**Background**

Makers of process tools and university cleanrooms still move 200 mm wafers in sealed SMIF pods. They buy the loader from our catalogue. We need a floor-standing load port that stands against the tool, opens a pod set down by an operator, and gives the tool's robot the cassette without exposing wafers to room air. We expect to sell 300 a year.

**Goals**

- Take a 6 kg pod to SEMI E19.4, foot 292 × 283 mm, and turn its latch with 3 N m.
- Load height 900 mm, adjustable by 10 mm each way. The robot works from this height upwards and needs 260 mm clear.
- Open within 15 s, for 100 pods a day over five years.
- Find a wafer standing 20 mm out of the cassette and push it back.
- Air round the open cassette to ISO class 3.
- Works cost up to €4,000; mass 70 kg.

**Constraints**

- Without a pod, open or shut: 650 mm wide, 520 mm deep, 1,900 mm high.
- The tool has a flat face. From the port centre and load plane, two 8 mm pins stand 242.5 mm left and 247.5 mm right, 130 mm up. Four M8 bolts come through it 240 mm left and 251 mm right, 30 and 700 mm up.
- The tool's opening, 440 mm wide and 660 mm high from the load plane, stays covered while the port is shut.
- Anything caught by a moving part feels 150 N at most.
- A 60 N upward pull must not take the held pod off. The open port takes a 100 N push from the front.
- It is rolled into place by hand. Each handhold takes 200 N, and it must not overbalance at a 10° tilt (IEC 61010-1).
- 230 V mains by a C14 inlet, 150 W; RS-232 on a 9-pin and a parallel handshake on a 25-pin D-sub.

## Design

**Lifting the shell, not the cassette**

The robot works from 900 mm upwards. If I lower the cassette out of its pod, it ends up below the robot's reach and has to be raised again. So the cassette stays on a fixed port door, and a plate round that door lifts the shell. The lowest thing under the plate is a sensor's screw head, 79 mm below the plate's top. For 260 mm clear I need at least 339 mm of lift. I take 370, which leaves 291.

A windowed cabinet hangs from the plate and rises round the cassette, so the wafers stay enclosed at the front and sides. Its lower edge goes from 100 to 470 mm above the floor, and this frees a service panel whose top is at 465.

The tool's opening reaches 1,560 mm. One shield of that height, lifted by 370, would stand at 1,930 and break the 1,900 limit. I split it: the lower shield rides on the plate, and a fixed one above overlaps it by 53 mm. Open, the machine is 1,727 mm high.

**One column does the lifting**

A lift column behind the cabinet would add its 174 mm to a depth of 464, and the limit is 520. Beside the cabinet, 650 mm of width leaves 98 mm each side, so the columns go there. Two driven columns would carry the plate evenly, but they need a second screw and rail and must stay in step. The cost aim decides for one: the right column has the drive, and the left has only an acetal follower in a channel.

The moving part weighs about 20 kg, or 200 N, and the pod adds 60 N. With that load at the port centre, 271 mm from the rail, two rail blocks 110 mm apart each see 260 × 271 / 110 = 640 N sideways and, with the screw 136 mm behind that centre, 320 N off the rail, against a rating of 11.4 kN.

A 12 × 5 ball screw lifts it. Five years are 182,500 openings, or 27 million turns, and (8.8 kN / 260 N)³ gives far more. The 60 W motor has 0.19 N m. Coupled straight to the screw it would push only 0.19 × 2π / 0.005 × 0.87 = 208 N. Through a 2:1 belt it gives about 410 N, of which a fixed current limit lets through 317. A spring-applied brake sits on the screw itself, so it can still stop the load if the belt breaks. It holds 1 N m, and the load asks for 0.21.

Both uprights are 6063 extrusions, 1,590 mm long. Extrusion puts the bosses for the end screws, the cover lip and the follower channel into the section, and the volume repays the dies. The rail's seat, the bearing pads, the pockets for the right handle's screws and the foot are milled in one set-up. Brushed 5052 sheet of 1.2 mm covers them, passivated so that it still conducts. In 304 the covers would weigh 9.6 kg, and aluminium saves 9.6 × (1 − 2.7 / 7.9) = 6.3 of it. Such sheet is too thin to pull a machine by, so each handle's screws go through 11 mm of upright.

**What a trapped hand feels**

A screw that pushes 317 N up can pull as hard down. So the carriage's nut block only rests on a plate on the ball nut, with 8 mm of give, and within that the screw cannot pull the port down. The port's own 200 N would still be too much. A spring between block and nut, 4.3 N/mm and squeezed by 34 mm, carries 146 N of it. An obstacle parts the two at 54 N, or at 114 N with a full pod, and that opens a switch in the stop circuit. With a full pod and the link open by its whole 8 mm, the force is 260 − (146 − 34) = 148 N. A rubber safety edge guards the cabinet's foot. Going up, the controller limits the motor current to about 65 N above the load. Should that setting be wrong, even the motor's rated torque would press with 410 − 200 = 210 N, so a resistor holds its bridge to 2.4 A. At 132 N an ampere that is 317 N, which still lifts the full 260 and leaves 317 − 200 = 117 N for a caught hand.

**Door, latch and stray wafers**

Plate and door are milled 6061, anodised against wear by the pods, with a 1.5 mm gap all round. Shut, the plate lies on three adjustable bolts, so it can be set flush with the door.

Two 4 mm pins on a 32 mm circle turn the latch. At 3 N m each carries 94 N, up to 27 mm above its hub: about 400 MPa, hence hardened pins. A worm gear motor of 3.5 N m drives the hub and holds it without a brake.

Two fingers, front and rear, swing 7.5 mm over the shell's flange. Small gear motors turn them, and a sloping underside wedges the flange down. A third such motor moves an arm that pushes wafers home. With 0.06 N m at 85 mm it presses with 0.7 N. A light beam 14 mm beyond the seated wafers calls it, and another at 26 mm stops the closing.

**Air, wires and frame**

A 120 mm fan blows up through a ULPA filter under the deck. I expect about 75 m³/h, which through 24 slots totalling 31,000 mm² is 0.7 m/s. Apart from notches for the chain and leads, the deck stops 3 mm short of the cabinet's walls, so clean air leaks out there.

The base is sand-cast A356 with 9 mm walls. A welded frame needs no pattern, but at 300 a year the casting is the cheaper way to get ramp, feet, air intakes, castor seats and cable way in one piece. It asks for 2° of draft and milled pads. The fixed castors sit at the rear edge, because the centre of mass lies towards the tool.

Mains stays in the fixed frame. A hanging energy chain takes eight cores and the earth to the moving port. Screw, rail, motors, bearings, fan, filter, castors and sensors are bought.

**Putting it together**

The drive column is built on the bench and set on the base with its partner. Pedestal and electrics follow. The port, complete with its cabinet, slides in under the carriage from the front and is bolted up. The door drops in from above, is centred with shims and tightened from below; then the rests are set. Filter and blower go in from behind, the shields and the remaining covers last. Each handle is screwed on from inside its upright, once the cover is in place. For service the cabinet goes up and the service panel comes off. Without power, the brake's lever and a 7 mm hexagon on the screw let the lift be wound by hand.

**Against the brief**

- Payload: met, 317 N against 260 N. Latch torque: met, 3.5 N m.
- Fit to SEMI E19.4: to be tested. The pocket is 293 × 284 mm, but the pin pattern must be held against the standard before release.
- Load height: met, ±11 mm against ±10. Clear height: met, 291 mm.
- Opening time: met on rated speeds, 0.6 + 1.9 + 7.4 = 9.9 s, or 12.6 s with one wafer seating, against 15 s.
- Five years' duty: screw and rail have ample life; brushed motors and follower are to be tested.
- Stray wafers: found at 14 mm; the arm's nose stops about 1 mm from a seated wafer. Seating is to be tested.
- ISO class 3: to be tested. There is no duct at wafer height, which is the weak point; if the particle count fails there, one must be added.
- Cost: not shown. Castings, extrusions, bought parts and assembly have to be priced against the €4,000 before release. Mass: missed, about 72.8 kg by estimate. The uprights are the largest share, with 13.8 kg, and must lose the other 2.8 before release. How thin their webs can be has to be worked out from the sag of the raised port.
- Envelope: met, 573 × 464 × 1,727 mm.
- Tool face: met. Upright slots let the machine roll onto the pins and then be raised. The four M8 threads lie 240 mm left and 251 mm right, 30 and 700 mm up. The opening is covered to 1,675 mm, and over 452 mm of width against 440.
- Caught objects: 148 N closing and 117 N rising, on paper. Both to be tested. A bare latch pin could press with 5 / 0.016 = 310 N as its motor stalls, so the latch may turn only with a pod on the door's switch.
- 60 N pull on the pod: to be tested, since it relies on friction at the wedge.
- 100 N push: to be tested. At the plate's left edge it puts 100 × 498 / 511 = 97 N on the follower, which is mild, but at the cabinet's foot, 800 mm lower, it twists the port on its bracket with 80 N m. What the bracket and its screws make of that has to be worked out first.
- Handholds: to be tested. A straight pull puts 100 N on each M4 screw and a sideways one up to 100 × 53 / 3.5 = 1,500 N, since the right upright's flat face ends 3.5 mm beside its screws. They take this, as an M4 of A2-70 yields at 8.78 × 450 = 3,950 N. The uprights carry both, since the left cover is screwed along one rear edge only.
- 10° tilt: to be tested. With the centre of mass estimated 742 mm up and 144 mm ahead of the rear wheels, it tips at 11.0°. Raised, the port lifts that centre by 20 × 370 / 72.8 = 102 mm and the angle falls to 9.7°, so the machine may be rolled only with the port shut. Safe rolling over a sill is missed: if a wheel is blocked, 65 N at the handles tips it, so sills need two people. Before release it needs removable outriggers for the journey, on which 200 N at a handle cannot tip it. At the 70 kg, or 687 N, that the machine must weigh by then, they must reach 200 × 1,590 / 687 = 463 mm from the centre of mass each way, and their fixing to the casting and their way through doors have to be worked out. The rear ones must come off at the tool, so the last push onto its pins needs two people as well.
- Power: met. Lifting takes 47 W, fan 19, port electronics 19, brake 10 and logic 6: 101 W at 24 V, under 120 W at the plug against 150.
- Sockets: met, a C14 inlet and D-subs of 9 and 25 pins.

The model doesn't yet have two changes needed before release: the lighter uprights and the outriggers.

One more question stays open with the single driven column: the plate's left end will sag when raised. How far has to be worked out before release, since the plate must come down round the door with a gap of 1.5 mm.

design.py (build123d, millimetres) builds the pieces and their assembly, and ends with product, the parts list, where each made piece names the folder of its shop programs. Its other words: bodies: what moves as one, the first standing still; joins: how the copies of a body hold; joints: a tree, each at 0 in the pose drawn; after: joints that move first; stops: copies that meet at the end of a range; couples: gears, screws, belts and cables; springs: their two ends; cables: drawn only; order: each copy with the way it comes from, and how far; show: about six seconds of the product at work; carries: the load of its use; yearly: how many are made in a year; spec: the ratings, loads, sizes and flows of such a product; drives: what moves each axis; tools: tool points with their payload; unit: two parts of one bought reducer or screw. Part 1 of 5:

FILE: design.py
"""The port plate lifts the pod's shell, with the cabinet and the inner shield, while the cassette stays on the fixed port door.
Pieces of the frame have their origin on the floor under the latch axis, pieces of the port on the load plane, and pieces of the
lift drive on the ball screw's lower shoulder. A pair of numbers is a span, from and to; a corner is (u, v) or (u, v, radius)."""
import math
from functools import cache

from build123d import *


LOAD_HEIGHT = 900
STROKE = 370
OVERTRAVEL = 6  # to the upper buffer
STAINLESS = 1.2  # sheet of the front panel, and of the covers, which are aluminium
EDGE_BREAK = 0.2  # brushed off the cut edges of sheet that a hand meets
PRESS, ROTOR_PRESS, JOURNAL_PRESS = 0.03, 0.02, 0.005  # of a pin, of the brake's rotor, and of a bearing on its shaft
WALL = 1.5  # aluminium sheet of the walls
PORT = Pos(0, 0, LOAD_HEIGHT)
RIGHT, LEFT, REAR, FRONT, UP, DOWN = (1, 0, 0), (-1, 0, 0), (0, 1, 0), (0, -1, 0), (0, 0, 1), (0, 0, -1)

# Metric screws: pitch, clearance hole, cap head, counterbore, key
PITCH = {1.6: 0.35, 2: 0.4, 3: 0.5, 4: 0.7, 5: 0.8, 6: 1, 8: 1.25, 10: 1.5}
CLEAR = {1.6: 1.8, 3: 3.4, 4: 4.5, 5: 5.5, 6: 6.6}
CAP_HEAD = {1.6: 3, 2: 3.8, 3: 5.5, 4: 7, 5: 8.5, 6: 10}
COUNTERBORE = {3: 6.5, 4: 8, 5: 10, 6: 11}
KEY = {1.6: 1.5, 2: 1.5, 3: 2.5, 4: 3, 5: 4, 6: 5}
CLINCH_SHANK, STANDOFF_SHANK = 5.4, 4.2  # of self-clinching nuts M4 and standoffs M3
CLINCH_SHANK_L, CLINCH_HEAD = 0.9, 2  # of those nuts, in the sheet and above it
FLAT_HEAD = 2.24  # ISO 10642 head, in diameters
HEXAGON_FLATS, HEXAGON_HEAD, HEXAGON_NUT = 13, 5.3, 6.8  # ISO 4017 and ISO 4032 M8

# Base
BASE_Z = (38, 92)
BASE_DRAFT = 2
BASE_WALL = 9
BASE_CEILING = 84
BASE_OUTLINE = [(-235, -234, 18), (276, -234, 18), (276, -112, 18), (238, -112, 12), (238, 211, 5), (-235, 211, 5)]
BASE_HOLLOW = [(-226, -225, 10), (267, -225, 10), (267, -121, 10), (229, -121, 20), (229, 201, 10), (-226, 201, 10)]
BASE_EDGE = 14
RAMP_X, RAMP_Y, RAMP_LIP = (-96, 137), (-234, -200), 50
HUMP_X, HUMP_Y, HUMP_TOP = (228, 274), (-170, -114), 102
LEDGE_X, LEDGE_Y, LEDGE_TOP = (200, 271), (-140, 45), 58
FOOT_Y, FOOT_TOP = (25, 212), 107
RIGHT_FOOT_X, LEFT_FOOT_X = (228, 311), (-262, -228)
BOSS_D, BOSS_Z = 38, 72  # under the deck
PAD_D, PAD_TOP = 32, 94  # under the pedestal
LEVELLERS = [(-194, -118), (194, -118), (-150, 187), (214, 187)]  # wide toward the drive column
SEAT_D, SEAT_DEEP, FOOT_SLEEVE = 20, 4, (16, 11, 32)  # the sleeve brings a foot's lock nut under the rim, to the spanner
LEVELLING = 11  # the wheels hang so far over the floor, and the feet set the load height as far each way
CASTORS, WHEEL_D, CASTOR_TRAIL = [(-135, -160), (135, -160)], 40, 20
FIXED_CASTORS = [(-90, 187), (268.5, 187)]  # at the rear edge, so that the machine stands on a slope of 10 degrees
CASTOR_PLATE, CASTOR_PITCH, CASTOR_PLATE_T, CASTOR_SEAT_Z = 42, 32, 2, 71  # of a fixed castor
CASTOR_PADS_X, CASTOR_PAD_Y, CASTOR_PAD_Z = [(-120, -60), RIGHT_FOOT_X], (156, 230), 67
CASTOR_BAY_W, CASTOR_BAY_Y, CASTOR_BAY_CORNER = 48, (162, 216), 8.5
INTAKES, INTAKE_D = [(0, -85), (0, 70)], 120
BASE_CABLE_HOLES, BASE_CABLE_D = [(274, 90), (165, 5)], 36
FOOT_CEILING = FOOT_TOP - BASE_WALL
SPOT_Z, FOOT_SPOT_Z = BASE_CEILING + 2, FOOT_CEILING + 2  # spot faces for the screws from below

# Columns
COLUMN_Y, COLUMN_Z = (30, 204), (FOOT_TOP, 1697)
DRIVE_COVER_X, GUIDE_COVER_X = (231.5, 305), (-258, -229)
DRIVE_COVER_RETURN, GUIDE_COVER_RETURN, SIDE_COVER_LAP = 76, 58, 24
COVER_RADIUS, COVER_GAP = 3, 0.5
COVER_SCREW_Z = [200, 670, 1140, 1610]
UPRIGHT_FRONT = 37
WEB_X, FLANGE_Y = (DRIVE_COVER_X[0] + STAINLESS, 239), 197  # of the drive upright
WEB_RIB_X, WEB_RIB_Y, BLOCK_PAD_X, BLOCK_PAD_END = 241, (118, 150), 240, 4  # the pads of the bearing blocks are milled into this rib
FLANGE_RIB_X, FLANGE_RIB_Y, RAIL_Y = (259, 281), 194.5, 196  # the rail's seat and its shoulder are milled into this one
SEAT_CUTTER, SEAT_W = 63, 20
COLUMN_DOWELS, COLUMN_DOWEL = [(237, 134), (270, 199.5)], (4, 16)
LIP_X, LIP_Y = DRIVE_COVER_X[1], 176
GUIDE_X = (GUIDE_COVER_X[0] + STAINLESS, -232)
GUIDE_WEB, GUIDE_FLANGE = 4, 11
DRIVE_PORTS, GUIDE_PORTS = [(239.5, 43.5), (240, 197), (297, 197)], [(-244, 42.5), (-244, 198.5)]  # M6 at both ends
SLOT_Y, SLOT_Z, SLOT_CORNER = (154, 170), (860, 1520), 6
CAP_T, CAP_RIM, CAP_CHAMFER = 8, 2, 1
HANDLE_X, HANDLE_Z, HANDLE_SPAN = (241.2, -243.5), 1590, 145  # in front of the uprights, and below their end screws
HANDLE_D, HANDLE_OUT, HANDLE_BEND = 8, 42, 12
FERRULE_D, FERRULE_T, FERRULE_CHAMFER = 11, 4, 1.5
HANDLE_PLATE_W, HANDLE_PLATE_L, HANDLE_PLATE_T = (10, 20), 168, UPRIGHT_FRONT - COLUMN_Y[0] - STAINLESS  # between the right and the left cover and their uprights
HANDLE_POCKET_X, HANDLE_POCKET_Y, HANDLE_POCKET_W = (237.2, 246), (UPRIGHT_FRONT + GUIDE_FLANGE, 112), 14  # in the drive upright, for the heads of the handle's screws
PANEL_X, PANEL_Z, PANEL_T = (244, 292), (119, 417), 1.5
PANEL_OPENING_X, PANEL_OPENING_Z = (251, 288), (137, 398)
PANEL_SCREWS = [(268, 128), (268, 408)]
# D-sub to IEC 60807-3, mounted behind the panel: place, cut-out length, screw spacing, flange length, shell length, contacts
DSUB_9, DSUB_25 = ((277, 321), 20.5, 25, 30.8, 16.33, 9), ((277, 255), 42.5, 47.04, 53, 38.38, 25)
DSUB_CUT_W, DSUB_SHELL_W, DSUB_CORNER, DSUB_LEAN = 11.4, 7.9, 2.5, 10
INLET, INLET_CUT = (268, 160), (27.5, 32)  # IEC 60320 C14
PANEL_EARTH, STUD_FLANGE, UPRIGHT_EARTH = (268, 214), 1, (110, 200)

# Header, fixed shield, mounting frame and rear plate
HEADER_HALF, HEADER_Y, HEADER_Z, HEADER_STEP = 226.5, 190, (1664, 1702), 1676
HEADER_PAD = (60, 6, 3)  # under its right end
HEADER_SCREW_X, HEADER_SCREW_Z = (-180, 0, 180), 1687
FRAME_X, FRAME_Z, FRAME_T = (-256, 263), (850, 1696), 10  # its rear face meets the process tool, and nothing stands behind it
FRAME_OPENING_X, FRAME_OPENING_Z = (GUIDE_COVER_X[1], DRIVE_COVER_X[0]), (890, 1564)
REAR_X, REAR_Z = (FRAME_X[0], 303), (FOOT_TOP + 1, FRAME_Z[0] - 1)
REAR_SCREW_X, REAR_SCREW_Z, FRAME_SCREW_Z = (-240, 251), (140, 370, 600, 830), (870, 1130, 1400, 1660)
TOOL_THREAD, TOOL_THREAD_Z = 8, (930, 1600)  # for four bolts from inside the tool
TOOL_SLOTS, TOOL_PIN_Z = [(-242.5, 8.2), (247.5, 10)], 1030  # place and width, for the tool's two 8 mm pins: rolled on, then raised on the feet
UPPER_SHIELD_HALF, UPPER_SHIELD_Z, UPPER_SHIELD_T = 229, (1304, 1675), 4
SHIELD_SCREW_X, SHIELD_SCREW_Z = (-178, 0, 178), 1657

# Pedestal with the electrics and the air supply
PEDESTAL_HALF, PEDESTAL_Y, PEDESTAL_POST = 200, (-182, 203), 20
PEDESTAL_POSTS = [(-190, -172), (190, -172), (-190, 176), (190, 176)]
DECK_HALF, DECK_Y, DECK_Z = 219.5, (-209.5, 202), (774, 780)  # 3 from the cabinet's walls, so that clean air leaks out and no room air is drawn in
DECK_FRONT_HALF, DECK_POST_X, DECK_POST_Y, DECK_REAR_HALF, DECK_REAR_Y = 194, 209, (-202, -187), 207, 179.5  # round the cabinet's posts and rear flanges
DECK_NOTCH_X, DECK_CLIP_Y, DECK_CHAIN_Y = 201, -134, (-28, 16)  # for the leads on the right wall, and for the energy chain
DOOR_FLOAT, DOOR_WASHER = 1.5, (17, 6.4, 3)  # the door shifts on the deck: shimmed in the closed port, and tightened from below
SHEET_Z, SERVICE_TOP, SERVICE_SEAM = (PAD_TOP + 1, DECK_Z[0] - 0.5), 465, 0.5  # the service panel is free when the cabinet is up
FRONT_SCREW_Z, SIDE_SCREW_Z = (130, 440, 490, 740), (150, 460, 720)
DECK_SLOT, DECK_SLOT_Y, DECK_SLOT_PITCH, DECK_SLOTS = (40, 33, 4), (-139, -100, -40, -1), 47.5, 6  # over the whole filter: the air rises at 0.7 m/s
DECK_CABLE_HOLE, GROMMET_HOLE = (-60, 150), 20
LATCH_LEAD_Z = 805  # the latch's leads bend over here, and pass under the halt beam
RESTS, REST_BOLT = [(-172, -152), (-172, 150), (172, -152)], (8, 130)  # set from below, so that the closed port plate lies flush with the door
TRAY_Y, TRAY_Z = (164, 166), (115, 455)
SUPPLY_AT, SUPPLY_HOLES = (-105, 310), (117, 77)
SUPPLY_PLATE, SUPPLY_PLATE_PITCH, SUPPLY_HEAD_ROOM = (136, 140, 2), 118, 8  # the supply comes out to the front on this plate
EARTH_STUDS = [(-40, 175), (10, 175)]
FILTER, FILTER_Y, FILTER_FRAME, FILTER_RECESS = (305, 203, 70), -74, 10, (3, 17)
GASKET_T, GASKET_GAP = 7, 5  # free and squeezed
PLENUM, PLENUM_RIM, PLENUM_SEAM = (300, 198, 40), (344, 210, 3), 0.2
PLENUM_SCREWS, PLENUM_SPACER = [(x, FILTER_Y + y) for x in (-164, 164) for y in (-50, 50)], (4, 7, FILTER[2] + 2 * GASKET_GAP, 10)
FAN, FAN_T, FAN_BORE, FAN_PITCH = 120, 38, 115.6, 105
FILTER_Z = DECK_Z[0] - GASKET_GAP - FILTER[2]
RIM_Z = (FILTER_Z - GASKET_GAP - PLENUM_RIM[2], FILTER_Z - GASKET_GAP)
PLENUM_Z = RIM_Z[0] - PLENUM[2]

# Energy chain, hanging between the pedestal and the cabinet's right wall
CHAIN_D, CHAIN_R, CHAIN_Y, CHAIN_Z = 15, 48, 90, 700  # y and z of its fixed end
CHAIN_LINKS, CHAIN_PITCH = 19, 20  # between the end brackets, with a link to spare at each
CHAIN_END, CHAIN_EARS, CHAIN_SCREW_PITCH, CHAIN_WAY = (16, 30, 18.5), (38, 18, 6), 28, 11
CHAIN_GROMMET_Z = 752

# Boards: length, width and mounting holes
BOARD_T = 1.6
MAIN_BOARD, MAIN_BOARD_HOLES = (170, 120), [(x, y) for x in (-80, 0, 80) for y in (-55, 55)]
PORT_BOARD, PORT_BOARD_HOLES = (170, 52), [(x, y) for x in (-80, 0, 80) for y in (-17, 17)]
LATCH_BOARD, LATCH_BOARD_HOLES = (64, 32), [(-27, 0), (27, 0)]
BUTTON_BOARD, BUTTON_BOARD_HOLES = (154, 22), [(x, 0) for x in (-73, -24, 22, 73)]
SPACER_D, SPACER_L = 6, 8
MAIN_PLUGS = {"supply": (66, -42), "lift motor": (48, -42), "brake": (32, -42), "encoder": (16, -42), "lift sensors": (-5, -42), "flex": (-26.5, -42), "serial": (-44, -42),
              "handshake": (-66, -42), "latch motor": (48, 44), "fan": (30, 44), "latch sensors": (-20, 44)}
PORT_PLUGS = {"flex": (62, 18), "rear clamp": (62, -18), "seater": (40, -18), "beams": (18, -18), "front clamp": (-38, -18), "guide": (-61, -18), "buttons": (-61, 18),
              "edge": (-45, 18), "rocker": (-36, 18), "link": (-12, 18), "halt beam": (-12, -18)}
LATCH_PLUGS = {"main": (0, -9), "sensors": (0, 9)}
BUTTON_PLUG, PLUG_H = (-42, 0), 7

PLATE_HALF, PLATE_Y, PLATE_T, PLATE_RIM, PLATE_CORNER = 227, (-220, 186), 16, 9, 8
DOOR, DOOR_T, DOOR_CORNER, DOOR_GAP = (272, 241), 14, 10, 1.5
PORT_GROOVE, PORT_GROOVE_W, PORT_GROOVE_DEEP = (316, 282), 2.5, 1
PLATE_CHAMFER, PLATE_SEAM_X, PLATE_SEAM_Y, PLATE_SEAM_TURN = 1, -203, (-209, 122), 60  # the seam along its left side turns in at the front
STANDOFFS, STANDOFF_D = [(x, y) for x in (-95, 95) for y in (-70, 70)], 16
STANDOFF_L = LOAD_HEIGHT - DOOR_T - DECK_Z[1]
REGISTRATION_PINS = [(-122, 69), (122, -67), (-91, -105)]
PIN_D, PIN_H, PIN_SEAT, PIN_SHANK = 9, 16, 7, 10
POD_SWITCH = (-15, -34)
EARTH_SCREW, CORNER_HOLE, CORNER_HOLE_D = (-190, -207), (-222.5, -207), 3

# Door latch
LATCH_R, LATCH_START, LATCH_TURN = 16, 78, 90
LATCH_PIN_D, LATCH_PIN_L, LATCH_PIN_TOP, LATCH_SLOT = 4, 35, 12, 5
HOUSING, HOUSING_Z, HOUSING_POCKET, HOUSING_FLOOR = 104, (-42, -DOOR_T), 84, -28
HOUSING_SCREWS = [(x, y) for x in (-47, 47) for y in (-30, 30)]
HOUSING_CABLE_HOLES = [(0, 34), POD_SWITCH]
HUB_BEARING, HUB_BEARING_PLAY = (17, 26, 5), 0.03  # 6803: bore, outside, width; the outer rings slide in with retaining compound
HUB_D, HUB_SHOULDER, HUB_Z, VANE_D, VANE_Z, BEAM_R = 42, 19.5, (-25, -15), 56, (-21.5, -20), 25
LATCH_SENSOR_ANGLES = (45, 45 + LATCH_TURN)
WORM_HOLES, WORM_SHAFT, WORM_FLAT = [(x, y) for x in (-35, 13) for y in (-15, 15)], 8, 3
WORM_CAN_D, WORM_CAN_END, WORM_AXIS_Z = 31.5, -92, -16.5
BOOT_X, BOOT_WALL, BOOT_GRIP = (-104, -72), 1.5, 1  # shuts in the dust of the brushes
WORM_BOSS, WORM_PILOT = (13, 2), 13.03  # the pilot centres the motor under the bearings
SENSOR_HOLES, SENSOR_FOOT = [(13, -4), (13, 4)], 4  # slotted sensor, from its beam

# Pod guides, clamps and seater
POD_POCKET, POD_CORNER = (293, 284), 12
GUIDE_H, LEAD_IN, LEAD_IN_ANGLE, GUIDE_TIP, GUIDE_CORNER, GUIDE_CHAMFER = 35, 14, 30, 124, 4, 1.5
FRONT_GUIDE, REAR_GUIDE = (176, 217), (174, 178)  # half width, outer face
FRONT_GUIDE_SCREWS = [(-168, -169), (-66, -208), (66, -208), (168, -169)]
REAR_GUIDE_SCREWS = [(x, 170) for x in (-150, -60, 60, 150)]
RECESS_X, RECESS_BACK = (-22, 9), 162
STATUS_LAMPS, LAMP_THREAD, LAMP_L, LEAD_HOLE = [(-138, -198), (-123, -198), (-93, -198)], 5, 10, 4.2
READER_HALF, READER_Y, READER_H = 41, (-217, -189), 13
READER_SCREWS, READER_CABLE, READER_ROOM = [(-30, -203), (30, -203)], (0, -203), (26, 29, 7)
CLAMP_Y, CLAMP_TURN, CLAMP_SHAFT, CLAMP_PLAY = 153, 90, 6, 0.05
FINGER_Z, FINGER_HUB, FINGER_REACH, FINGER_W = (17, 25), 14, 19, 8
FINGER_RAMP, FINGER_RAMP_START, FINGER_RAMP_WAY = 12, 2.5, 225  # rises toward the tip's leading side, and wedges a flange 17.6 to 19 high
FINGER_PIN = (2, 12)
BUSH_D, BUSH_L, BUSH_FLANGE = 8, 10, (12, 1)
BRIDGE, BRIDGE_CHANNEL, BRIDGE_FLOOR, BRIDGE_SCREW = (36, 20, 14), 17, 2.5, 13.5
MOTOR_COVER, MOTOR_COVER_ROOM, MOTOR_COVER_EAR = (38, 24, 36), (15, 20, 33.5), 5  # keeps the dust of brushes and gears in
MICRO_SOCKET, MICRO_SOCKET_Z, PLUG_WINDOW = (8, 9.4, 3), -24.5, (10, 4.5, 2)  # the lead plugs in from the side, above the encoder's board
COLLAR_D, COLLAR_Z, SET_SCREW_Z = 12, (-9.5, -BUSH_FLANGE[1]), -6.5
MICRO_SHAFT, MICRO_FLAT, MICRO_SCREW, MICRO_L = 3, 1, 4.5, 32  # N20 gear motor
SEATER_AT, SEATER_ANGLE, SEATER_TURN, SEATER_L, SEATER_NOSE, SEATER_BOSS = (85, 147), -71, 20, 85, 10, 2
SEATING_LIFT = 55  # the seater swings in above the pod's door, and below the first wafer
MAPPING_X, MAPPING_Y = -35, 133  # this beam looks through the cassette's open front and back
PROTRUSION_X, PROTRUSION_Y, BEAM_SCREW = 150, 114, 6  # this one across its front: a wafer 14 out calls the seater
HALT_X, HALT_Y, HALT_STANDOFF = 163, 126, (3, 5.5, 50, 6)  # and this one 5 under the motor covers: a wafer 26 out halts the closing
FRONT_RUN_Y, FRONT_CLIP_X, REAR_RUN_Y, REAR_CLIP_X = -182, (140, 60, -20), 176, (130, 45, -70, -150)  # leads under the plate

# Cabinet
CABINET_BOTTOM = -786
EDGE, EDGE_BACK, EDGE_LEAD_Y = 14, 178, -178  # the lowest 14 of the cabinet's black rim is a safety edge
POST, POST_SCREW, POST_REBATE = 30, (213, -207), (222.5, -204)
POST_X = PLATE_HALF - POST
PANEL_GROOVE, GROOVE_DEEP = (-218.3, -216.7), 5
PANE_BACK, POST_GROOVE_DEEP = -212.6, 8  # a step in each post's groove and the port plate's ledge back the pane
FRONT_PANEL_Y = (-218.1, -218.1 + STAINLESS)
SILL_H, SILL_BACK_H, SILL_BACK, SILL_SCREW = 10, 18, -204, (-209.5, -777)
WINDOW_HALF, WINDOW_Z, WINDOW_CORNER = 168, (-525, -89), 14
PANE_HALF, PANE_Z, PANE_T, PANE_WASHER = 201.3, (-555, -10), 4, (12, 4.3, 1)
WINDOW_SCREWS = [(0, -31), (-92, -542), (92, -542)]
RETAINER_HALF, RETAINER_Z = 115, (-553, -522)
WALL_BACK, WALL_NOTCH, WALL_FOOT_Y = 184, (150, -52), (-168, EDGE_BACK)
WALL_GATE = (-129, -117)  # the deck passes the rear flange here when the port slides in
WALL_SCREW_Y, WALL_SCREW_Z, WALL_TOP_X, WALL_TOP_Y = -197, (-60, -400, -740), 211, (-170, -20, 120)
CONTROL_X, CONTROL_FRONT, CONTROL_Z = PLATE_HALF - POST / 2, -244, (-324, -35)
CONTROL_WALL, CONTROL_LEDGE = 3, -231
CONTROL_SCREW_Z, CONTROL_SEAM, CONTROL_HOLE_Z = (-43, -317), -269, -285
CONTROL_CABLE, CONTROL_CABLE_D, CONTROL_ROOM_END = (212, -279), 12, -299
CONTROL_RIB = 8  # under each screw of the button board
BUTTON_Z, BUTTON_D, LAMP_ABOVE = [-97 - 46 * n for n in range(3)], 13, 23
ROCKER_Z, ROCKER_CUT = -233, (11, 27.5)
BUTTON_BOARD_Z = -132.5

# Inner shield
STILE_X, STILE_Y, STILE_H, TOP_BAR_T = (194, 226), (168, 186), 449, 8
STILE_PORTS, STILE_SCREW = [(205, 175), (218, 175)], (210, 60)
INNER_PANE_Y, STILE_GROOVE = (180, 183), 6
WIPER_Z, WIPER_T, WIPER_SCREW, WIPER_CLIP, WIPER_EYE = (404, 448), 2, (189, 426), (8, 28), (-50, 438)

# Carriage, bracket and follower
CARRIAGE_Y, CARRIAGE_X, CARRIAGE_Z = (156, 168), (242, 295), (-25, 133)
BRACKET_X, BRACKET_Y, BRACKET_H = (175, PLATE_HALF), (COLUMN_Y[0], CARRIAGE_Y[0]), 25
BRACKET_SCREWS = [(183, 40), (183, 84), (183, 128), (202, 62), (202, 106)]
BRACKET_REAR_X, BRACKET_DOWEL_X, DOWEL_D = (184, 214), 199, 6
TAB_X, TAB_H = 202, 108
GUSSET_X, GUSSET_NOSE, GUSSET_TOP = (217, 225), 42, 16
GUSSET_SCREW_Y, GUSSET_SCREW_Z = (60, 130), (45, 95)
GUIDE_BRACKET_X, GUIDE_BRACKET_Y, GUIDE_BRACKET_FOOT, GUIDE_BRACKET_H = (-226, -202), 126, 14, 72
FOLLOWER_X, FOLLOWER_Y, FOLLOWER_T, FOLLOWER_PLAY = (-248, -204), (128, 150), 8, 0.3
FOLLOWER_SCREWS, FOLLOWER_WASHER = [(-214, 133.5), (-214, 144.5)], (9, 4.3, 0.8)  # in wide holes, to find its groove

# Lift drive
SCREW_X, SCREW_Y, SCREW_Z = 271, 136, 856
DRIVE = Pos(SCREW_X, SCREW_Y, SCREW_Z)
SCREW_D, LEAD, THREAD_L, SCREW_TOP, SCREW_BOTTOM, JOURNAL_L, SCREW_END, SCREW_FLAT = 12, 5, 568, 650, -58, 36, 8, 3.5
WINDING_L = 11  # a hexagon of 7 at the screw's top: with the brake's lever held, it winds the lift without power
FIXED_BEARING, FLOATING_BEARING = (10, 26, 8), (8, 22, 7)  # 7000 and 608
TO_WEB, TO_PAD = WEB_X[1] - SCREW_X, BLOCK_PAD_X - SCREW_X
BLOCK_SCREW_SINK = 3  # in holes one size up: the blocks are tightened with the nut run up to each
BLOCK_BACK, BLOCK_SCREW_Y, LOWER_BLOCK_H, UPPER_BLOCK_H = 32, (-10, 10), 22, 16
RETAINER_D, RETAINER_T, RETAINER_PITCH, BEARING_SPACER = 44, 3, 24, (14.5, 10.2)
NIP = 0.2  # the outer rings stand proud of their block, so that the retainer clamps them
BUFFER_AT, BUFFER_D, BUFFER_H = (18, 23), 12, 15
NUT_Z, NUT_D, NUT_L, NUT_FLANGE, NUT_PCD, NUT_PLAY = 67, 24, 30, 10, 32, 0.05
# Sprung link: the nut block only rests on the nut's plate, so the screw cannot pull the port down, and a spring in the block bears 146 N of the lift's 200.
# What holds the port up with the other 54 N parts block and plate, and that opens the link switch.
NUT_PLATE_X, NUT_PLATE_Y, NUT_PLATE_T = (-24, 31), (-24, 15.5), 12
LINK_Z, LINK_GIVE = NUT_Z + NUT_PLATE_T, 8
LINK_PINS, LINK_PIN_D, LINK_PIN_THREAD, LINK_PIN_PLAY = [(-18, -18), (18, -18)], 6, (5, 9.5), 0.2  # shoulder screws, ISO 7379
SPRING_WIRE, SPRING_D, SPRING_COILS, SPRING_FREE = 2.4, 23, 9, 67  # 4.3 N/mm
NUT_BLOCK_HALF, NUT_BLOCK_Y, NUT_BLOCK_H, NUT_BLOCK_BORE, NUT_BLOCK_WAY = 24, (-24, CARRIAGE_Y[0] - SCREW_Y), 56, 51, 15
NUT_BLOCK_SCREWS = [(x, LINK_Z + z) for x in (-18, 18) for z in (19, 49)]
SPRING_Z = (NUT_Z + NUT_L, LINK_Z + NUT_BLOCK_BORE)
SWITCH_AT, SWITCH_T, SWITCH_PITCH, SWITCH_TAGS, SWITCH_TAG_END = (-4, LINK_Z + 11.5), 6.4, 9.5, (-8, 0.8, 8), -9.3  # subminiature, 20 x 10
LEVER_HINGE, LEVER, LEVER_PRESSED, SETTER_L = (-8.6, 7.6), (16, 0.3, 3.6), 3, 20  # a set screw presses it 0.55 past its switching point
LINK_CLIP_D, LINK_CLIP_REACH, LINK_LEAD_X, LINK_LEAD_Z = 3, 9.5, 246, 70  # on the carriage's back, between the rail blocks
FLAG_SCREW_X, FLAG_Z, FLAG_TIP, FLAG_FOOT, FLAG_ADJUST = (-8, 2), (LINK_Z + 9, LINK_Z + 49), -36.5, (8, LINK_Z + 25, LINK_Z + 43), 1.5
LIFT_BEAM_Y, HOME_LIFT, SLOW_LIFT = -33, 2, 38  # the flag's lower edge leaves the first two beams at these heights of the port
LIFT_SENSOR_Z = (FLAG_Z[0] + HOME_LIFT, FLAG_Z[0] + SLOW_LIFT, FLAG_Z[1] + STROKE + OVERTRAVEL / 2)  # home, slow zone, upper limit
RAIL_W, RAIL_L, RAIL_Z, RAIL_PITCH, RAIL_HOLES, RAIL_SEAT = 15, 580, 1140, 60, 10, 9.7
RAIL_BLOCK_Z, RAIL_BLOCK_PITCH = (0, 110), 26
BRAKE_D, BRAKE_L, BRAKE_PCD, ENCODER_PLATE_T, ENCODER_EARS = 56, 32, 48, 3, 46
BRAKE_Z = THREAD_L + UPPER_BLOCK_H
ENCODER_Z = BRAKE_Z + BRAKE_L + ENCODER_PLATE_T
BELT_PITCH, BELT_TEETH, BELT_W, SCREW_TEETH, MOTOR_TEETH, BELT_CENTRES = 3, 70, 9, 40, 20, 59.23  # HTD 3M
PULLEY_HUB_L, PULLEY_FLANGE, PULLEY_FACE = 7.5, 1.2, 10.3
MOTOR_D, MOTOR_L, MOTOR_PILOT, MOTOR_PCD, MOTOR_Z, MOTOR_SHAFT = 54, 95, 22, 40, -28, 8
MOUNT_T, MOUNT_HALF, MOUNT_BOTTOM, MOUNT_SCREW_Y, MOUNT_SCREW_Z = 3, 20, -52, (-10, 10), -41
MOTOR = DRIVE * Pos(0, -BELT_CENTRES, MOTOR_Z)
CLIP_D, CLIP_T, CLIP_REACH = 10, 1.2, 13


def facing(way, points):
    """A place at each point, its z axis pointing that way, out of the work."""
    return [Location(Plane(point, z_dir=way)) for point in points]


def level(z, points, way=UP):
    return facing(way, [(x, y, z) for x, y in points])


def upright(y, points, way=FRONT):
    return facing(way, [(x, y, z) for x, z in points])


def sideways(x, points, way=RIGHT):
    return facing(way, [(x, y, z) for y, z in points])


def within(frames, places):
    """The places, as they lie in each of the frames."""
    return [frame * place for frame in (frames if isinstance(frames, list) else [frames]) for place in places]


def sunk(places, depth):
    return [place * Pos(0, 0, -depth) for place in places]


def behind(places, depth):
    """The same holes, seen from the far side of the work."""
    return [place * Rot(180, 0, 0) for place in sunk(places, depth)]


def polar(radius, angle):
    return radius * math.cos(math.radians(angle)), radius * math.sin(math.radians(angle))


def square(pitch):
    return [(x * pitch / 2, y * pitch / 2) for x in (-1, 1) for y in (-1, 1)]


def span(size, middle=0):
    return middle - size / 2, middle + size / 2


def rectangle(u, v, radius=0):
    return [(u[0], v[0], radius), (u[1], v[0], radius), (u[1], v[1], radius), (u[0], v[1], radius)]


def outline(corners):
    """A sketch through the corners, rounded where they have a radius."""
    with BuildSketch() as sketch:
        with BuildLine():
            Polyline([corner[:2] for corner in corners], close=True)
        make_face()
        for u, v, *radius in corners:
            if any(radius):
                fillet(sketch.vertices().sort_by_distance((u, v, 0))[0], radius[0])
    return sketch.sketch


def prism(axis, corners, length, mode=Mode.ADD):
    """Extrudes an outline over a span: of (y, z) along X, of (x, z) along Y, of (x, y) along Z."""
    plane = {"X": Plane.YZ.offset(length[0]), "Y": Plane.XZ.offset(-length[1]), "Z": Plane.XY.offset(length[0])}[axis]
    extrude(plane * outline(corners), length[1] - length[0], dir=plane.z_dir, mode=mode)


def slab(x, y, z, radius=0, mode=Mode.ADD):
    prism("Z", rectangle(x, y, radius), z, mode)


def rod(d, z, at=(0, 0), mode=Mode.ADD):
    with Locations((*at, z[0])):
        Cylinder(d / 2, z[1] - z[0], align=(Align.CENTER, Align.CENTER, Align.MIN), mode=mode)


def turned(corners):
    """Revolves an outline of (radius, z) about the z axis."""
    revolve(Plane.XZ * outline(corners), Axis.Z)


def drill(places, d, depth):
    with Locations(*places):
        Cylinder(d / 2, depth, align=(Align.CENTER, Align.CENTER, Align.MAX), mode=Mode.SUBTRACT)


def tap(places, size, depth):
    """A blind thread, with its core drilled three pitches further."""
    drill(places, size, depth)
    drill(places, size - PITCH[size], depth + 3 * PITCH[size])


def counterbore(places, size, sink, depth):
    drill(places, CLEAR[size], depth)
    drill(places, COUNTERBORE[size], sink)


def countersink(places, size, depth):
    drill(places, CLEAR[size], depth)
    with Locations(*places):
        Cone(CLEAR[size] / 2, FLAT_HEAD * size / 2, (FLAT_HEAD * size - CLEAR[size]) / 2, align=(Align.CENTER, Align.CENTER, Align.MAX), mode=Mode.SUBTRACT)


def break_edges(faces, width):
    """Breaks the edges of these faces. A blank, as the laser leaves it, has a width of 0."""
    if width:
        chamfer(faces.edges(), width)


def flange(start, end, out, up, leg, t, radius):
    """Bends a leg up by 90 degrees from the edge start to end, which lies on the outer face of the sheet."""
    start, end, out, up = map(Vector, (start, end, out, up))
    outer = radius + t
    with BuildSketch(mode=Mode.PRIVATE) as section:
        with Locations((0, outer)):
            Circle(outer)
            Circle(radius, mode=Mode.SUBTRACT)
        Rectangle(outer, outer, align=Align.MIN, mode=Mode.INTERSECT)
        with Locations((radius, outer)):
            Rectangle(t, leg - outer, align=Align.MIN)
    extrude(Plane(start, x_dir=out, z_dir=out.cross(up)) * section.sketch, (end - start).length, dir=(end - start).normalized())


# Holes that two pieces share, each on the face that its screw's head bears on or enters by
COLUMN_HOLES = level(FOOT_SPOT_Z, DRIVE_PORTS + GUIDE_PORTS, DOWN)
PEDESTAL_FOOT_HOLES = level(SPOT_Z, PEDESTAL_POSTS, DOWN)
CASTOR_HOLES = within(level(0, FIXED_CASTORS), level(CASTOR_SEAT_Z, square(CASTOR_PITCH), DOWN))
DRIVE_CAP_HOLES, GUIDE_CAP_HOLES = (level(COLUMN_Z[1] + CAP_T, ports) for ports in (DRIVE_PORTS, GUIDE_PORTS))
LIP_HOLES, LAP_HOLES = (sideways(LIP_X + STAINLESS, [(y, z) for z in COVER_SCREW_Z]) for y in (LIP_Y + 7, DRIVE_COVER_RETURN - SIDE_COVER_LAP / 2))
INNER_COVER_HOLES = sideways(DRIVE_COVER_X[0], [(LIP_Y, z) for z in (COVER_SCREW_Z[0], HEADER_Z[0] + 12)], LEFT)
GUIDE_COVER_HOLES = sideways(GUIDE_COVER_X[0], [(GUIDE_PORTS[1][1], z) for z in COVER_SCREW_Z], LEFT)
RIGHT_HANDLE_HOLES, LEFT_HANDLE_HOLES = (upright(COLUMN_Y[0] + STAINLESS, [(x, z) for z in span(HANDLE_SPAN, HANDLE_Z)], REAR) for x in HANDLE_X)
PANEL_HOLES = upright(COLUMN_Y[0] - PANEL_T, PANEL_SCREWS)
JACK_HOLES = upright(COLUMN_Y[0] - PANEL_T, [(x, z) for (x, middle), _, apart, *_ in (DSUB_9, DSUB_25) for z in span(apart, middle)])
REAR_HOLES = upright(COLUMN_Y[1] + WALL, [(x, z) for x in REAR_SCREW_X for z in REAR_SCREW_Z], REAR)
FRAME_HOLES = upright(COLUMN_Y[1] + FRAME_T, [(x, z) for x in REAR_SCREW_X for z in FRAME_SCREW_Z], REAR)
HEADER_HOLES = upright(COLUMN_Y[1] + FRAME_T, [(x, HEADER_SCREW_Z) for x in HEADER_SCREW_X], REAR)
SHIELD_HOLES = upright(COLUMN_Y[1] - UPPER_SHIELD_T, [(x, SHIELD_SCREW_Z) for x in SHIELD_SCREW_X])
SERVICE_HOLES, PEDESTAL_FRONT_HOLES = (upright(PEDESTAL_Y[0] - WALL, [(x, z) for x, _ in PEDESTAL_POSTS[:2] for z in rows]) for rows in (FRONT_SCREW_Z[:2], FRONT_SCREW_Z[2:]))
PEDESTAL_SIDE_HOLES = sideways(WALL, [(y, z) for _, y in PEDESTAL_POSTS[::2] for z in SIDE_SCREW_Z])
TRAY_HOLES = upright(TRAY_Y[0], [(x, z) for x, _ in PEDESTAL_POSTS[2:] for z in FRONT_SCREW_Z[:2]])
SUPPLY = Location(Plane((SUPPLY_AT[0], TRAY_Y[0] - SUPPLY_PLATE[2], SUPPLY_AT[1]), x_dir=DOWN, z_dir=FRONT))
SUPPLY_PLATE_HOLES = within(SUPPLY, level(0, square(SUPPLY_PLATE_PITCH)))
SUPPLY_THREADS = level(0, [(x, y) for x in span(SUPPLY_HOLES[0]) for y in span(SUPPLY_HOLES[1])], DOWN)
EARTH_HOLES = upright(TRAY_Y[1], EARTH_STUDS, REAR)
UPRIGHT_EARTH_HOLE = Location(Plane((WEB_X[1], *UPRIGHT_EARTH), x_dir=FRONT, z_dir=RIGHT))
FIXED_CHAIN_END = Location(Plane((PEDESTAL_HALF + WALL, CHAIN_Y, CHAIN_Z), x_dir=REAR, z_dir=RIGHT))
MOVING_CHAIN_END = Location(Plane((POST_REBATE[0], CHAIN_Y - 2 * CHAIN_R, CHAIN_Z - STROKE / 2 - LOAD_HEIGHT), x_dir=FRONT, z_dir=LEFT))
CHAIN_THREADS = level(0, [(x, CHAIN_END[1] / 2) for x in span(CHAIN_SCREW_PITCH)], DOWN)
FIXED_CHAIN_HOLES, MOVING_CHAIN_HOLES = (within(end, sunk(CHAIN_THREADS, -WALL)) for end in (FIXED_CHAIN_END, MOVING_CHAIN_END))
CHAIN_GROMMET = sideways(PEDESTAL_HALF, [(CHAIN_Y, CHAIN_GROMMET_Z)])
PLENUM_HOLES = level(RIM_Z[0], PLENUM_SCREWS, DOWN)
BLOWER = Pos(0, FILTER_Y, PLENUM_Z)
FAN_HOLES = within(BLOWER, level(-FAN_T, square(FAN_PITCH), DOWN))
MAIN_BOARD_AT = Location(Plane((75, TRAY_Y[0] - SPACER_L, 300), x_dir=RIGHT, z_dir=FRONT))
PORT_BOARD_AT = Location(Plane((180, -40, -PLATE_T - SPACER_L), x_dir=REAR, z_dir=DOWN))
LATCH_BOARD_AT = Location(Plane((-45, 95, -DOOR_T - SPACER_L), x_dir=RIGHT, z_dir=DOWN))
BUTTON_BOARD_AT = Location(Plane((CONTROL_X, CONTROL_LEDGE + BOARD_T, BUTTON_BOARD_Z), x_dir=UP, z_dir=FRONT))
MAIN_BOARD_SEATS, PORT_BOARD_SEATS, LATCH_BOARD_SEATS = (
    within(place, level(-SPACER_L, holes))
    for place, holes in ((MAIN_BOARD_AT, MAIN_BOARD_HOLES), (PORT_BOARD_AT, PORT_BOARD_HOLES), (LATCH_BOARD_AT, LATCH_BOARD_HOLES)))
BUTTON_BOARD_SEATS = within(BUTTON_BOARD_AT, level(BOARD_T, BUTTON_BOARD_HOLES, DOWN))
HOUSING_HOLES = level(HOUSING_Z[0], HOUSING_SCREWS, DOWN)
LATCH_SENSORS = [Rot(0, 0, angle) * Pos(BEAM_R, 0, HOUSING_FLOOR) for angle in LATCH_SENSOR_ANGLES]
LATCH_PINS = [polar(LATCH_R, LATCH_START + turn) for turn in (0, 180)]
REAR_BRIDGE, FRONT_BRIDGE = (Rot(0, 0, turn) * Pos(0, CLAMP_Y, -PLATE_T) for turn in (0, 180))
SEATER_BRIDGE = Pos(*SEATER_AT, -PLATE_T) * Rot(0, 0, SEATER_ANGLE)
BRIDGES = [REAR_BRIDGE, FRONT_BRIDGE, SEATER_BRIDGE]
BRIDGE_HOLES = level(-BRIDGE[2], [(-BRIDGE_SCREW, 0), (BRIDGE_SCREW, 0)], DOWN)
FINGER_PIN_HOLE = upright(-FINGER_HUB / 2, [(0, (FINGER_Z[1] - FINGER_Z[0]) / 2)])
MICRO_HOLES = level(BRIDGE_FLOOR - BRIDGE[2], [(-MICRO_SCREW, 0), (MICRO_SCREW, 0)])
BEAM_SENSORS = [Pos(x, y, -PLATE_T) * Rot(0, 0, turn + 90 * side) for side in (-1, 1)
                for x, y, turn in ((MAPPING_X, side * MAPPING_Y, 180), (side * PROTRUSION_X, PROTRUSION_Y, 90))]
HALT_FEET = [Pos(side * HALT_X, HALT_Y, -PLATE_T) * Rot(0, 0, 90 + 90 * side) for side in (-1, 1)]
HALT_SENSORS = sunk(HALT_FEET, HALT_STANDOFF[2])
BEAM_HOLES = level(0, [(0, -BEAM_SCREW), (0, BEAM_SCREW)], DOWN)
POST_HOLES = level(0, [(side * POST_SCREW[0], POST_SCREW[1]) for side in (1, -1)])
WALL_HOLES = sideways(POST_REBATE[0] + WALL, [(WALL_SCREW_Y, z) for z in WALL_SCREW_Z])
LEFT_WALL_HOLES = sideways(-POST_REBATE[0] - WALL, [(WALL_SCREW_Y, z) for z in WALL_SCREW_Z], LEFT)
WALL_TOP_HOLES = level(-PLATE_T - WALL, [(side * WALL_TOP_X, y) for side in (1, -1) for y in WALL_TOP_Y], DOWN)
SILL_HOLES = sideways(PLATE_HALF, [SILL_SCREW]) + sideways(-PLATE_HALF, [SILL_SCREW], LEFT)
WINDOW_HOLES = upright(FRONT_PANEL_Y[0], WINDOW_SCREWS)
CONTROL_HOLES = upright(CONTROL_FRONT, [(CONTROL_X, z) for z in CONTROL_SCREW_Z])
ALL_STILE_PORTS = [(side * x, y) for side in (1, -1) for x, y in STILE_PORTS]
STILE_HOLES = upright(STILE_Y[1], [(side * STILE_SCREW[0], STILE_SCREW[1]) for side in (1, -1)], REAR)
WIPER_HOLES = upright(INNER_PANE_Y[0] - WIPER_T, [(side * WIPER_SCREW[0], WIPER_SCREW[1]) for side in (1, -1)])
BRACKET_REAR_HOLES = upright(CARRIAGE_Y[1], [(x, BRACKET_H / 2) for x in BRACKET_REAR_X], REAR)
DOWEL_HOLE = upright(CARRIAGE_Y[0], [(BRACKET_DOWEL_X, BRACKET_H / 2)], REAR)
GUSSET_FOOT_HOLES = level(0, [(sum(GUSSET_X) / 2, y) for y in GUSSET_SCREW_Y], DOWN)
GUSSET_REAR_HOLES = upright(CARRIAGE_Y[1], [(sum(GUSSET_X) / 2, z) for z in GUSSET_SCREW_Z], REAR)
CARRIAGE_T = CARRIAGE_Y[1] - CARRIAGE_Y[0]
RAIL_BLOCK_HOLES = upright(CARRIAGE_Y[0], [(SCREW_X + x, middle + z) for middle in RAIL_BLOCK_Z for x, z in square(RAIL_BLOCK_PITCH)])
RAIL_SCREW_HOLES = upright(RAIL_Y, [(SCREW_X, RAIL_Z + (n - (RAIL_HOLES - 1) / 2) * RAIL_PITCH) for n in range(RAIL_HOLES)])
NUT_BLOCK_HOLES = upright(NUT_BLOCK_Y[0], NUT_BLOCK_SCREWS)
NUT_BLOCK_DEEP = NUT_BLOCK_Y[1] - NUT_BLOCK_Y[0]
NUT_HOLES = level(NUT_Z, [polar(NUT_PCD / 2, 45 + 90 * n) for n in range(4)], DOWN)
FLAG_HOLES = upright(NUT_BLOCK_Y[0], [(x, sum(FLAG_FOOT[1:]) / 2) for x in FLAG_SCREW_X])
LINK_PIN_HOLES = level(LINK_Z, LINK_PINS, DOWN)
LINK_SWITCH = Location(Plane((NUT_BLOCK_HALF, *SWITCH_AT), x_dir=FRONT, z_dir=RIGHT))
SWITCH_HOLES = level(0, [(x, 0) for x in span(SWITCH_PITCH)])
LEVER_AT = Location((*LEVER_HINGE, SWITCH_T / 2), (0, 0, LEVER_PRESSED))
LEVER_TIP = (LINK_SWITCH * LEVER_AT * Pos(LEVER[0], LEVER[1] / 2, 0)).position
SETTER_AT = (NUT_BLOCK_HALF + SWITCH_T / 2, round(LEVER_TIP.Y))
LINK_CLIPS = [Location(Plane((x, CARRIAGE_Y[1], z), x_dir=way, z_dir=REAR)) for x, z, way in ((SCREW_X, LINK_LEAD_Z, DOWN), (LINK_LEAD_X, LINK_LEAD_Z - 29, RIGHT))]
LINK_CLIP_HOLES = within(LINK_CLIPS, [Pos(LINK_CLIP_REACH, 0, 0)])
LOWER_BLOCK_HOLES, UPPER_BLOCK_HOLES = (
    sideways(TO_PAD, [(y, z) for y in BLOCK_SCREW_Y], LEFT) for z in (-LOWER_BLOCK_H / 2, THREAD_L + UPPER_BLOCK_H / 2))
WEB_T, PAD_T = WEB_X[1] - WEB_X[0], BLOCK_PAD_X - WEB_X[0]
BLOCK_HOLES = within(DRIVE, sunk(LOWER_BLOCK_HOLES + UPPER_BLOCK_HOLES, -PAD_T))
BLOCK_PADS_Z = [(SCREW_Z + low - BLOCK_PAD_END, SCREW_Z + high + BLOCK_PAD_END) for low, high in ((-LOWER_BLOCK_H, 0), (THREAD_L, BRAKE_Z))]
SEAT_X = (SCREW_X - RAIL_W / 2, SCREW_X - RAIL_W / 2 + SEAT_W)
BRAKE_SCREWS = [polar(BRAKE_PCD / 2, 120 * n) for n in range(3)]

ENCODER_SCREWS = [(0, y) for y in span(ENCODER_EARS)]
MOTOR_SCREWS = [polar(MOTOR_PCD / 2, 45 + 90 * n) for n in range(4)]
MOUNT_HOLES = sideways(TO_WEB, [(y, MOUNT_SCREW_Z) for y in MOUNT_SCREW_Y])
LIFT_SENSORS = [DRIVE * Location(Plane((TO_WEB, LIFT_BEAM_Y, z), x_dir=FRONT, z_dir=RIGHT)) for z in LIFT_SENSOR_Z]
FIXED_CLIPS = [Location(Plane((WEB_X[1], 62, z), x_dir=REAR, z_dir=RIGHT)) for z in (1150, 700, 450)]
WALL_CLIPS = [Location(Plane((POST_REBATE[0], y, z), x_dir=REAR, z_dir=LEFT)) for y, z in ((MOVING_CHAIN_END.position.Y, -200), (-156, -220), (-156, -560))]
PLATE_CLIPS = [Location(Plane((x, y, -PLATE_T), x_dir=FRONT, z_dir=DOWN)) for y, row in ((FRONT_RUN_Y, FRONT_CLIP_X), (REAR_RUN_Y, REAR_CLIP_X)) for x in row]
CLIP_HOLE = [Pos(CLIP_REACH, 0, 0)]
WALL_CLIP_HOLES = behind(within(WALL_CLIPS, CLIP_HOLE), WALL)


# ---------------------------------------------------------------- Base and columns

BASE_LEAN = math.tan(math.radians(BASE_DRAFT))
LEDGE, FEET = rectangle(LEDGE_X, LEDGE_Y, 10), [rectangle(x, FOOT_Y, 8) for x in (RIGHT_FOOT_X, LEFT_FOOT_X)]
BASE_ROOMS = [  # outline, ceiling and its edge
    (BASE_HOLLOW, BASE_CEILING, 6),
    (rectangle((LEDGE_X[0], LEDGE_X[1] - BASE_WALL), (LEDGE_Y[0] - BASE_WALL, LEDGE_Y[1] + BASE_WALL), 8), LEDGE_TOP - BASE_WALL, 4),
    (rectangle((LEFT_FOOT_X[0] + BASE_WALL, RIGHT_FOOT_X[1] - BASE_WALL + 3), (FOOT_Y[0] + BASE_WALL, FOOT_Y[1] - BASE_WALL + 3), 6), BASE_CEILING - 0.5, 3),
    (rectangle((RIGHT_FOOT_X[0] + BASE_WALL, RIGHT_FOOT_X[1] - BASE_WALL + 1), (FOOT_Y[0] + BASE_WALL + 1, FOOT_Y[1] - BASE_WALL + 1), 7), FOOT_CEILING, 3)]


def drafted(corners, top, edge):
    """A body that stands on the parting line of the base, with draft and a rounded top edge."""
    with BuildPart(mode=Mode.PRIVATE) as body:
        extrude(Plane.XY.offset(BASE_Z[0]) * outline(corners), top - BASE_Z[0], dir=UP, taper=BASE_DRAFT)
        if edge:
            fillet(body.edges().group_by(Axis.Z)[-1], edge)
    return body.part


def ramp(grow):
    """The wedge that the ramp takes out of the base's nose, grown by a wall."""
    slope = (BASE_Z[1] - RAMP_LIP) / (RAMP_Y[1] - RAMP_Y[0])
    lip, rise = RAMP_LIP - 15, BASE_Z[1] - RAMP_LIP + 25
    y = RAMP_Y[0] - 15 / slope + grow * math.hypot(1, 1 / slope)
    lean = rise * BASE_LEAN
    low = Plane.XY.offset(lip) * outline(rectangle((RAMP_X[0] - grow, RAMP_X[1] + grow), (y - 60, y), 5))
    high = Plane.XY.offset(lip + rise) * outline(rectangle((RAMP_X[0] - grow - lean, RAMP_X[1] + grow + lean), (y - 60, y + rise / slope), 5))
    return Solid.make_loft([low.wire(), high.wire()], ruled=True)


def base_skin(stock=0):
    """The base's outside, with machining stock on its feet and pads."""
    with BuildPart() as skin:
        add(drafted(BASE_OUTLINE, BASE_Z[1], BASE_EDGE))
        add(drafted(rectangle(HUMP_X, HUMP_Y, 17), HUMP_TOP, 12))
        add(drafted(LEDGE, LEDGE_TOP, 6))
        for foot in FEET:
            add(drafted(foot, FOOT_TOP + stock, 0))
        with Locations(*[(x, y, PAD_TOP + stock) for x, y in PEDESTAL_POSTS]):
            Cone(PAD_D / 2 + 8 * BASE_LEAN, PAD_D / 2 - stock * BASE_LEAN, 8 + stock, align=(Align.CENTER, Align.CENTER, Align.MAX))
        add(ramp(0), mode=Mode.SUBTRACT)
    return skin.part


def base_hollow(stock=0):
    """The room under the base's deck and the air intakes, with machining stock on the bosses."""
    with BuildPart() as hollow:
        for corners, top, edge in BASE_ROOMS:
            add(drafted(corners, top, edge))
        add(drafted(rectangle((HUMP_X[0] + BASE_WALL, HUMP_X[1] - BASE_WALL - 1), (HUMP_Y[0] + BASE_WALL, HUMP_Y[1] - BASE_WALL - 1), 8), HUMP_TOP - BASE_WALL, 4))
        add(ramp(BASE_WALL), mode=Mode.SUBTRACT)
        for bosses, proud in ((CASTORS, stock), (LEVELLERS, SEAT_DEEP)):
            with Locations(*[(x, y, BOSS_Z - proud) for x, y in bosses]):
                Cone(BOSS_D / 2 - proud * BASE_LEAN, BOSS_D / 2 + 20 * BASE_LEAN, 20 + proud, align=(Align.CENTER, Align.CENTER, Align.MIN), mode=Mode.SUBTRACT)
        for x in CASTOR_PADS_X:
            extrude(Plane.XY.offset(CASTOR_PAD_Z) * outline(rectangle(x, CASTOR_PAD_Y, 8)), FOOT_TOP - CASTOR_PAD_Z, dir=UP, taper=-BASE_DRAFT, mode=Mode.SUBTRACT)
        with Locations(*[(x, y, BASE_CEILING - 2) for x, y in INTAKES]):
            Cone(INTAKE_D / 2, INTAKE_D / 2 - 30 * BASE_LEAN, 30, align=(Align.CENTER, Align.CENTER, Align.MIN))
    return hollow.part


@cache
def make_base():
    with BuildPart() as base:
        add(base_skin())
        add(base_hollow(), mode=Mode.SUBTRACT)
        drill(COLUMN_HOLES + PEDESTAL_FOOT_HOLES, CLEAR[6], BASE_WALL)
        drill(behind(COLUMN_HOLES + PEDESTAL_FOOT_HOLES, 0), COUNTERBORE[6], SPOT_Z - BASE_Z[0])
        drill(level(BASE_Z[1], LEVELLERS + CASTORS), 10, BASE_Z[1] - BOSS_Z)
        drill(level(BOSS_Z, LEVELLERS), SEAT_D, SEAT_DEEP)
        drill(level(FOOT_TOP, BASE_CABLE_HOLES), BASE_CABLE_D, FOOT_TOP - BOSS_Z)
        drill(level(FOOT_TOP, COLUMN_DOWELS), COLUMN_DOWEL[0] - PRESS, COLUMN_DOWEL[1] / 2 + 1)
        for x, _ in FIXED_CASTORS:
            slab(span(CASTOR_BAY_W, x), CASTOR_BAY_Y, (BASE_Z[0], CASTOR_SEAT_Z), CASTOR_BAY_CORNER, Mode.SUBTRACT)
        tap(CASTOR_HOLES, 5, 9.5)
    return base.part


@cache
def make_foot_sleeve():
    outside, bore, length = FOOT_SLEEVE
    with BuildPart() as sleeve:
        rod(outside, (0, length))
        drill([Pos(0, 0, length)], bore, length)
    return sleeve.part


def drive_section():
    """Web and rear flange, each with a rib to be milled, a lip for the cover, and a boss round each screw port."""
    (inner, outer), back, boss = WEB_X, COLUMN_Y[1], 13
    (near, far), (left, right) = WEB_RIB_Y, FLANGE_RIB_X
    return [(inner, UPRIGHT_FRONT, 1), (inner + boss, UPRIGHT_FRONT, 1), (inner + boss, UPRIGHT_FRONT + boss, 1), (outer, UPRIGHT_FRONT + boss + 4, 3),
            (outer, near - 2, 1), (WEB_RIB_X, near, 1), (WEB_RIB_X, far, 1), (outer, far + 2, 1), (outer, back - boss - 5, 3), (inner + boss, back - boss, 1),
            (inner + boss, FLANGE_Y, 1), (left - 2, FLANGE_Y, 1), (left, FLANGE_RIB_Y, 1), (right, FLANGE_RIB_Y, 1), (right + 2, FLANGE_Y, 1), (LIP_X - boss, FLANGE_Y, 1),
            (LIP_X - boss, back - boss, 1), (LIP_X - 5, back - boss - 3, 1), (LIP_X - 5, LIP_Y, 1), (LIP_X, LIP_Y, 1), (LIP_X, back, 1), (inner, back, 1)]


@cache
def make_drive_upright():
    with BuildPart() as column:
        prism("Z", drive_section(), COLUMN_Z)
        prism("X", rectangle(SLOT_Y, SLOT_Z, SLOT_CORNER), WEB_X, Mode.SUBTRACT)
        with BuildSketch(Plane.YZ.offset(SEAT_X[0])):
            with Locations((RAIL_Y - SEAT_CUTTER / 2, RAIL_Z)):
                SlotCenterToCenter(RAIL_L + 2, SEAT_CUTTER, rotation=90)
        extrude(amount=SEAT_W, mode=Mode.SUBTRACT)
        for pad in BLOCK_PADS_Z:
            slab((BLOCK_PAD_X, WEB_RIB_X), (WEB_RIB_Y[0] - 2, WEB_RIB_Y[1] + 2), pad, mode=Mode.SUBTRACT)
        tap(level(COLUMN_Z[0], DRIVE_PORTS, DOWN) + level(COLUMN_Z[1], DRIVE_PORTS), 6, 16)
        drill(level(COLUMN_Z[0], COLUMN_DOWELS, DOWN), COLUMN_DOWEL[0] + PRESS, COLUMN_DOWEL[1] / 2 + 2)
        drill(RAIL_SCREW_HOLES, 4, COLUMN_Y[1] - RAIL_Y)
        drill(sunk(REAR_HOLES[4:], WALL), 4, COLUMN_Y[1] - FLANGE_Y)
        drill(sunk(FRAME_HOLES[4:], FRAME_T), 5, COLUMN_Y[1] - FLANGE_Y)
        drill(sunk(LIP_HOLES, STAINLESS), 4, 5)
        drill(sunk(INNER_COVER_HOLES, STAINLESS), 4, WEB_T)
        counterbore(BLOCK_HOLES, 6, BLOCK_SCREW_SINK, PAD_T)
        drill(within(MOTOR, MOUNT_HOLES), 5, WEB_T)
        drill(within(LIFT_SENSORS, level(0, SENSOR_HOLES)), 3, WEB_T)
        drill(within(FIXED_CLIPS, CLIP_HOLE) + [UPRIGHT_EARTH_HOLE], 4, WEB_T)
        for z in span(HANDLE_SPAN, HANDLE_Z):
            prism("X", rectangle(HANDLE_POCKET_Y, span(HANDLE_POCKET_W, z), 3), HANDLE_POCKET_X, Mode.SUBTRACT)
        drill(sunk(RIGHT_HANDLE_HOLES, -HANDLE_PLATE_T - GUIDE_FLANGE), CLEAR[4], GUIDE_FLANGE)
    return column.part


def guide_section():
    """A channel that opens inward, with two ribs that guide the follower."""
    (outer, inner), back = GUIDE_X, COLUMN_Y[1]
    web, near, far = outer + GUIDE_WEB, FOLLOWER_Y[0] - FOLLOWER_PLAY, FOLLOWER_Y[1] + FOLLOWER_PLAY
    corners = [(outer, back, 1), (outer, UPRIGHT_FRONT, 1), (inner, UPRIGHT_FRONT, 1)]
    for start, end in ((UPRIGHT_FRONT + GUIDE_FLANGE, near - GUIDE_WEB), (near, far), (far + GUIDE_WEB, back - GUIDE_FLANGE)):
        corners += [(inner, start, 1), (web, start, 3), (web, end, 3), (inner, end, 1)]
    return corners + [(inner, back, 1)]


@cache
def make_guide_upright():
    with BuildPart() as column:
        prism("Z", guide_section(), COLUMN_Z)
        tap(level(COLUMN_Z[0], GUIDE_PORTS, DOWN) + level(COLUMN_Z[1], GUIDE_PORTS), 6, 16)
        drill(sunk(REAR_HOLES[:4], WALL), 4, GUIDE_FLANGE)
        drill(sunk(FRAME_HOLES[:4], FRAME_T), 5, GUIDE_FLANGE)
        tap(sunk(GUIDE_COVER_HOLES, STAINLESS), 4, 7)
        drill(sunk(LEFT_HANDLE_HOLES, -HANDLE_PLATE_T - GUIDE_FLANGE), CLEAR[4], GUIDE_FLANGE)
    return column.part


def column_cover(x, ends):
    """A channel of aluminium sheet round the front of an upright; its left and right leg reach back to the two ends."""
    front, bend = COLUMN_Y[0], COVER_RADIUS + STAINLESS
    low, high = COLUMN_Z[0] + COVER_GAP, COLUMN_Z[1] - COVER_GAP
    slab((x[0] + bend, x[1] - bend), (front, front + STAINLESS), (low, high))
    for edge, out, end in ((x[0] + bend, LEFT, ends[0]), (x[1] - bend, RIGHT, ends[1])):
        flange((edge, front, low), (edge, front, high), out, REAR, end - front, STAINLESS, COVER_RADIUS)
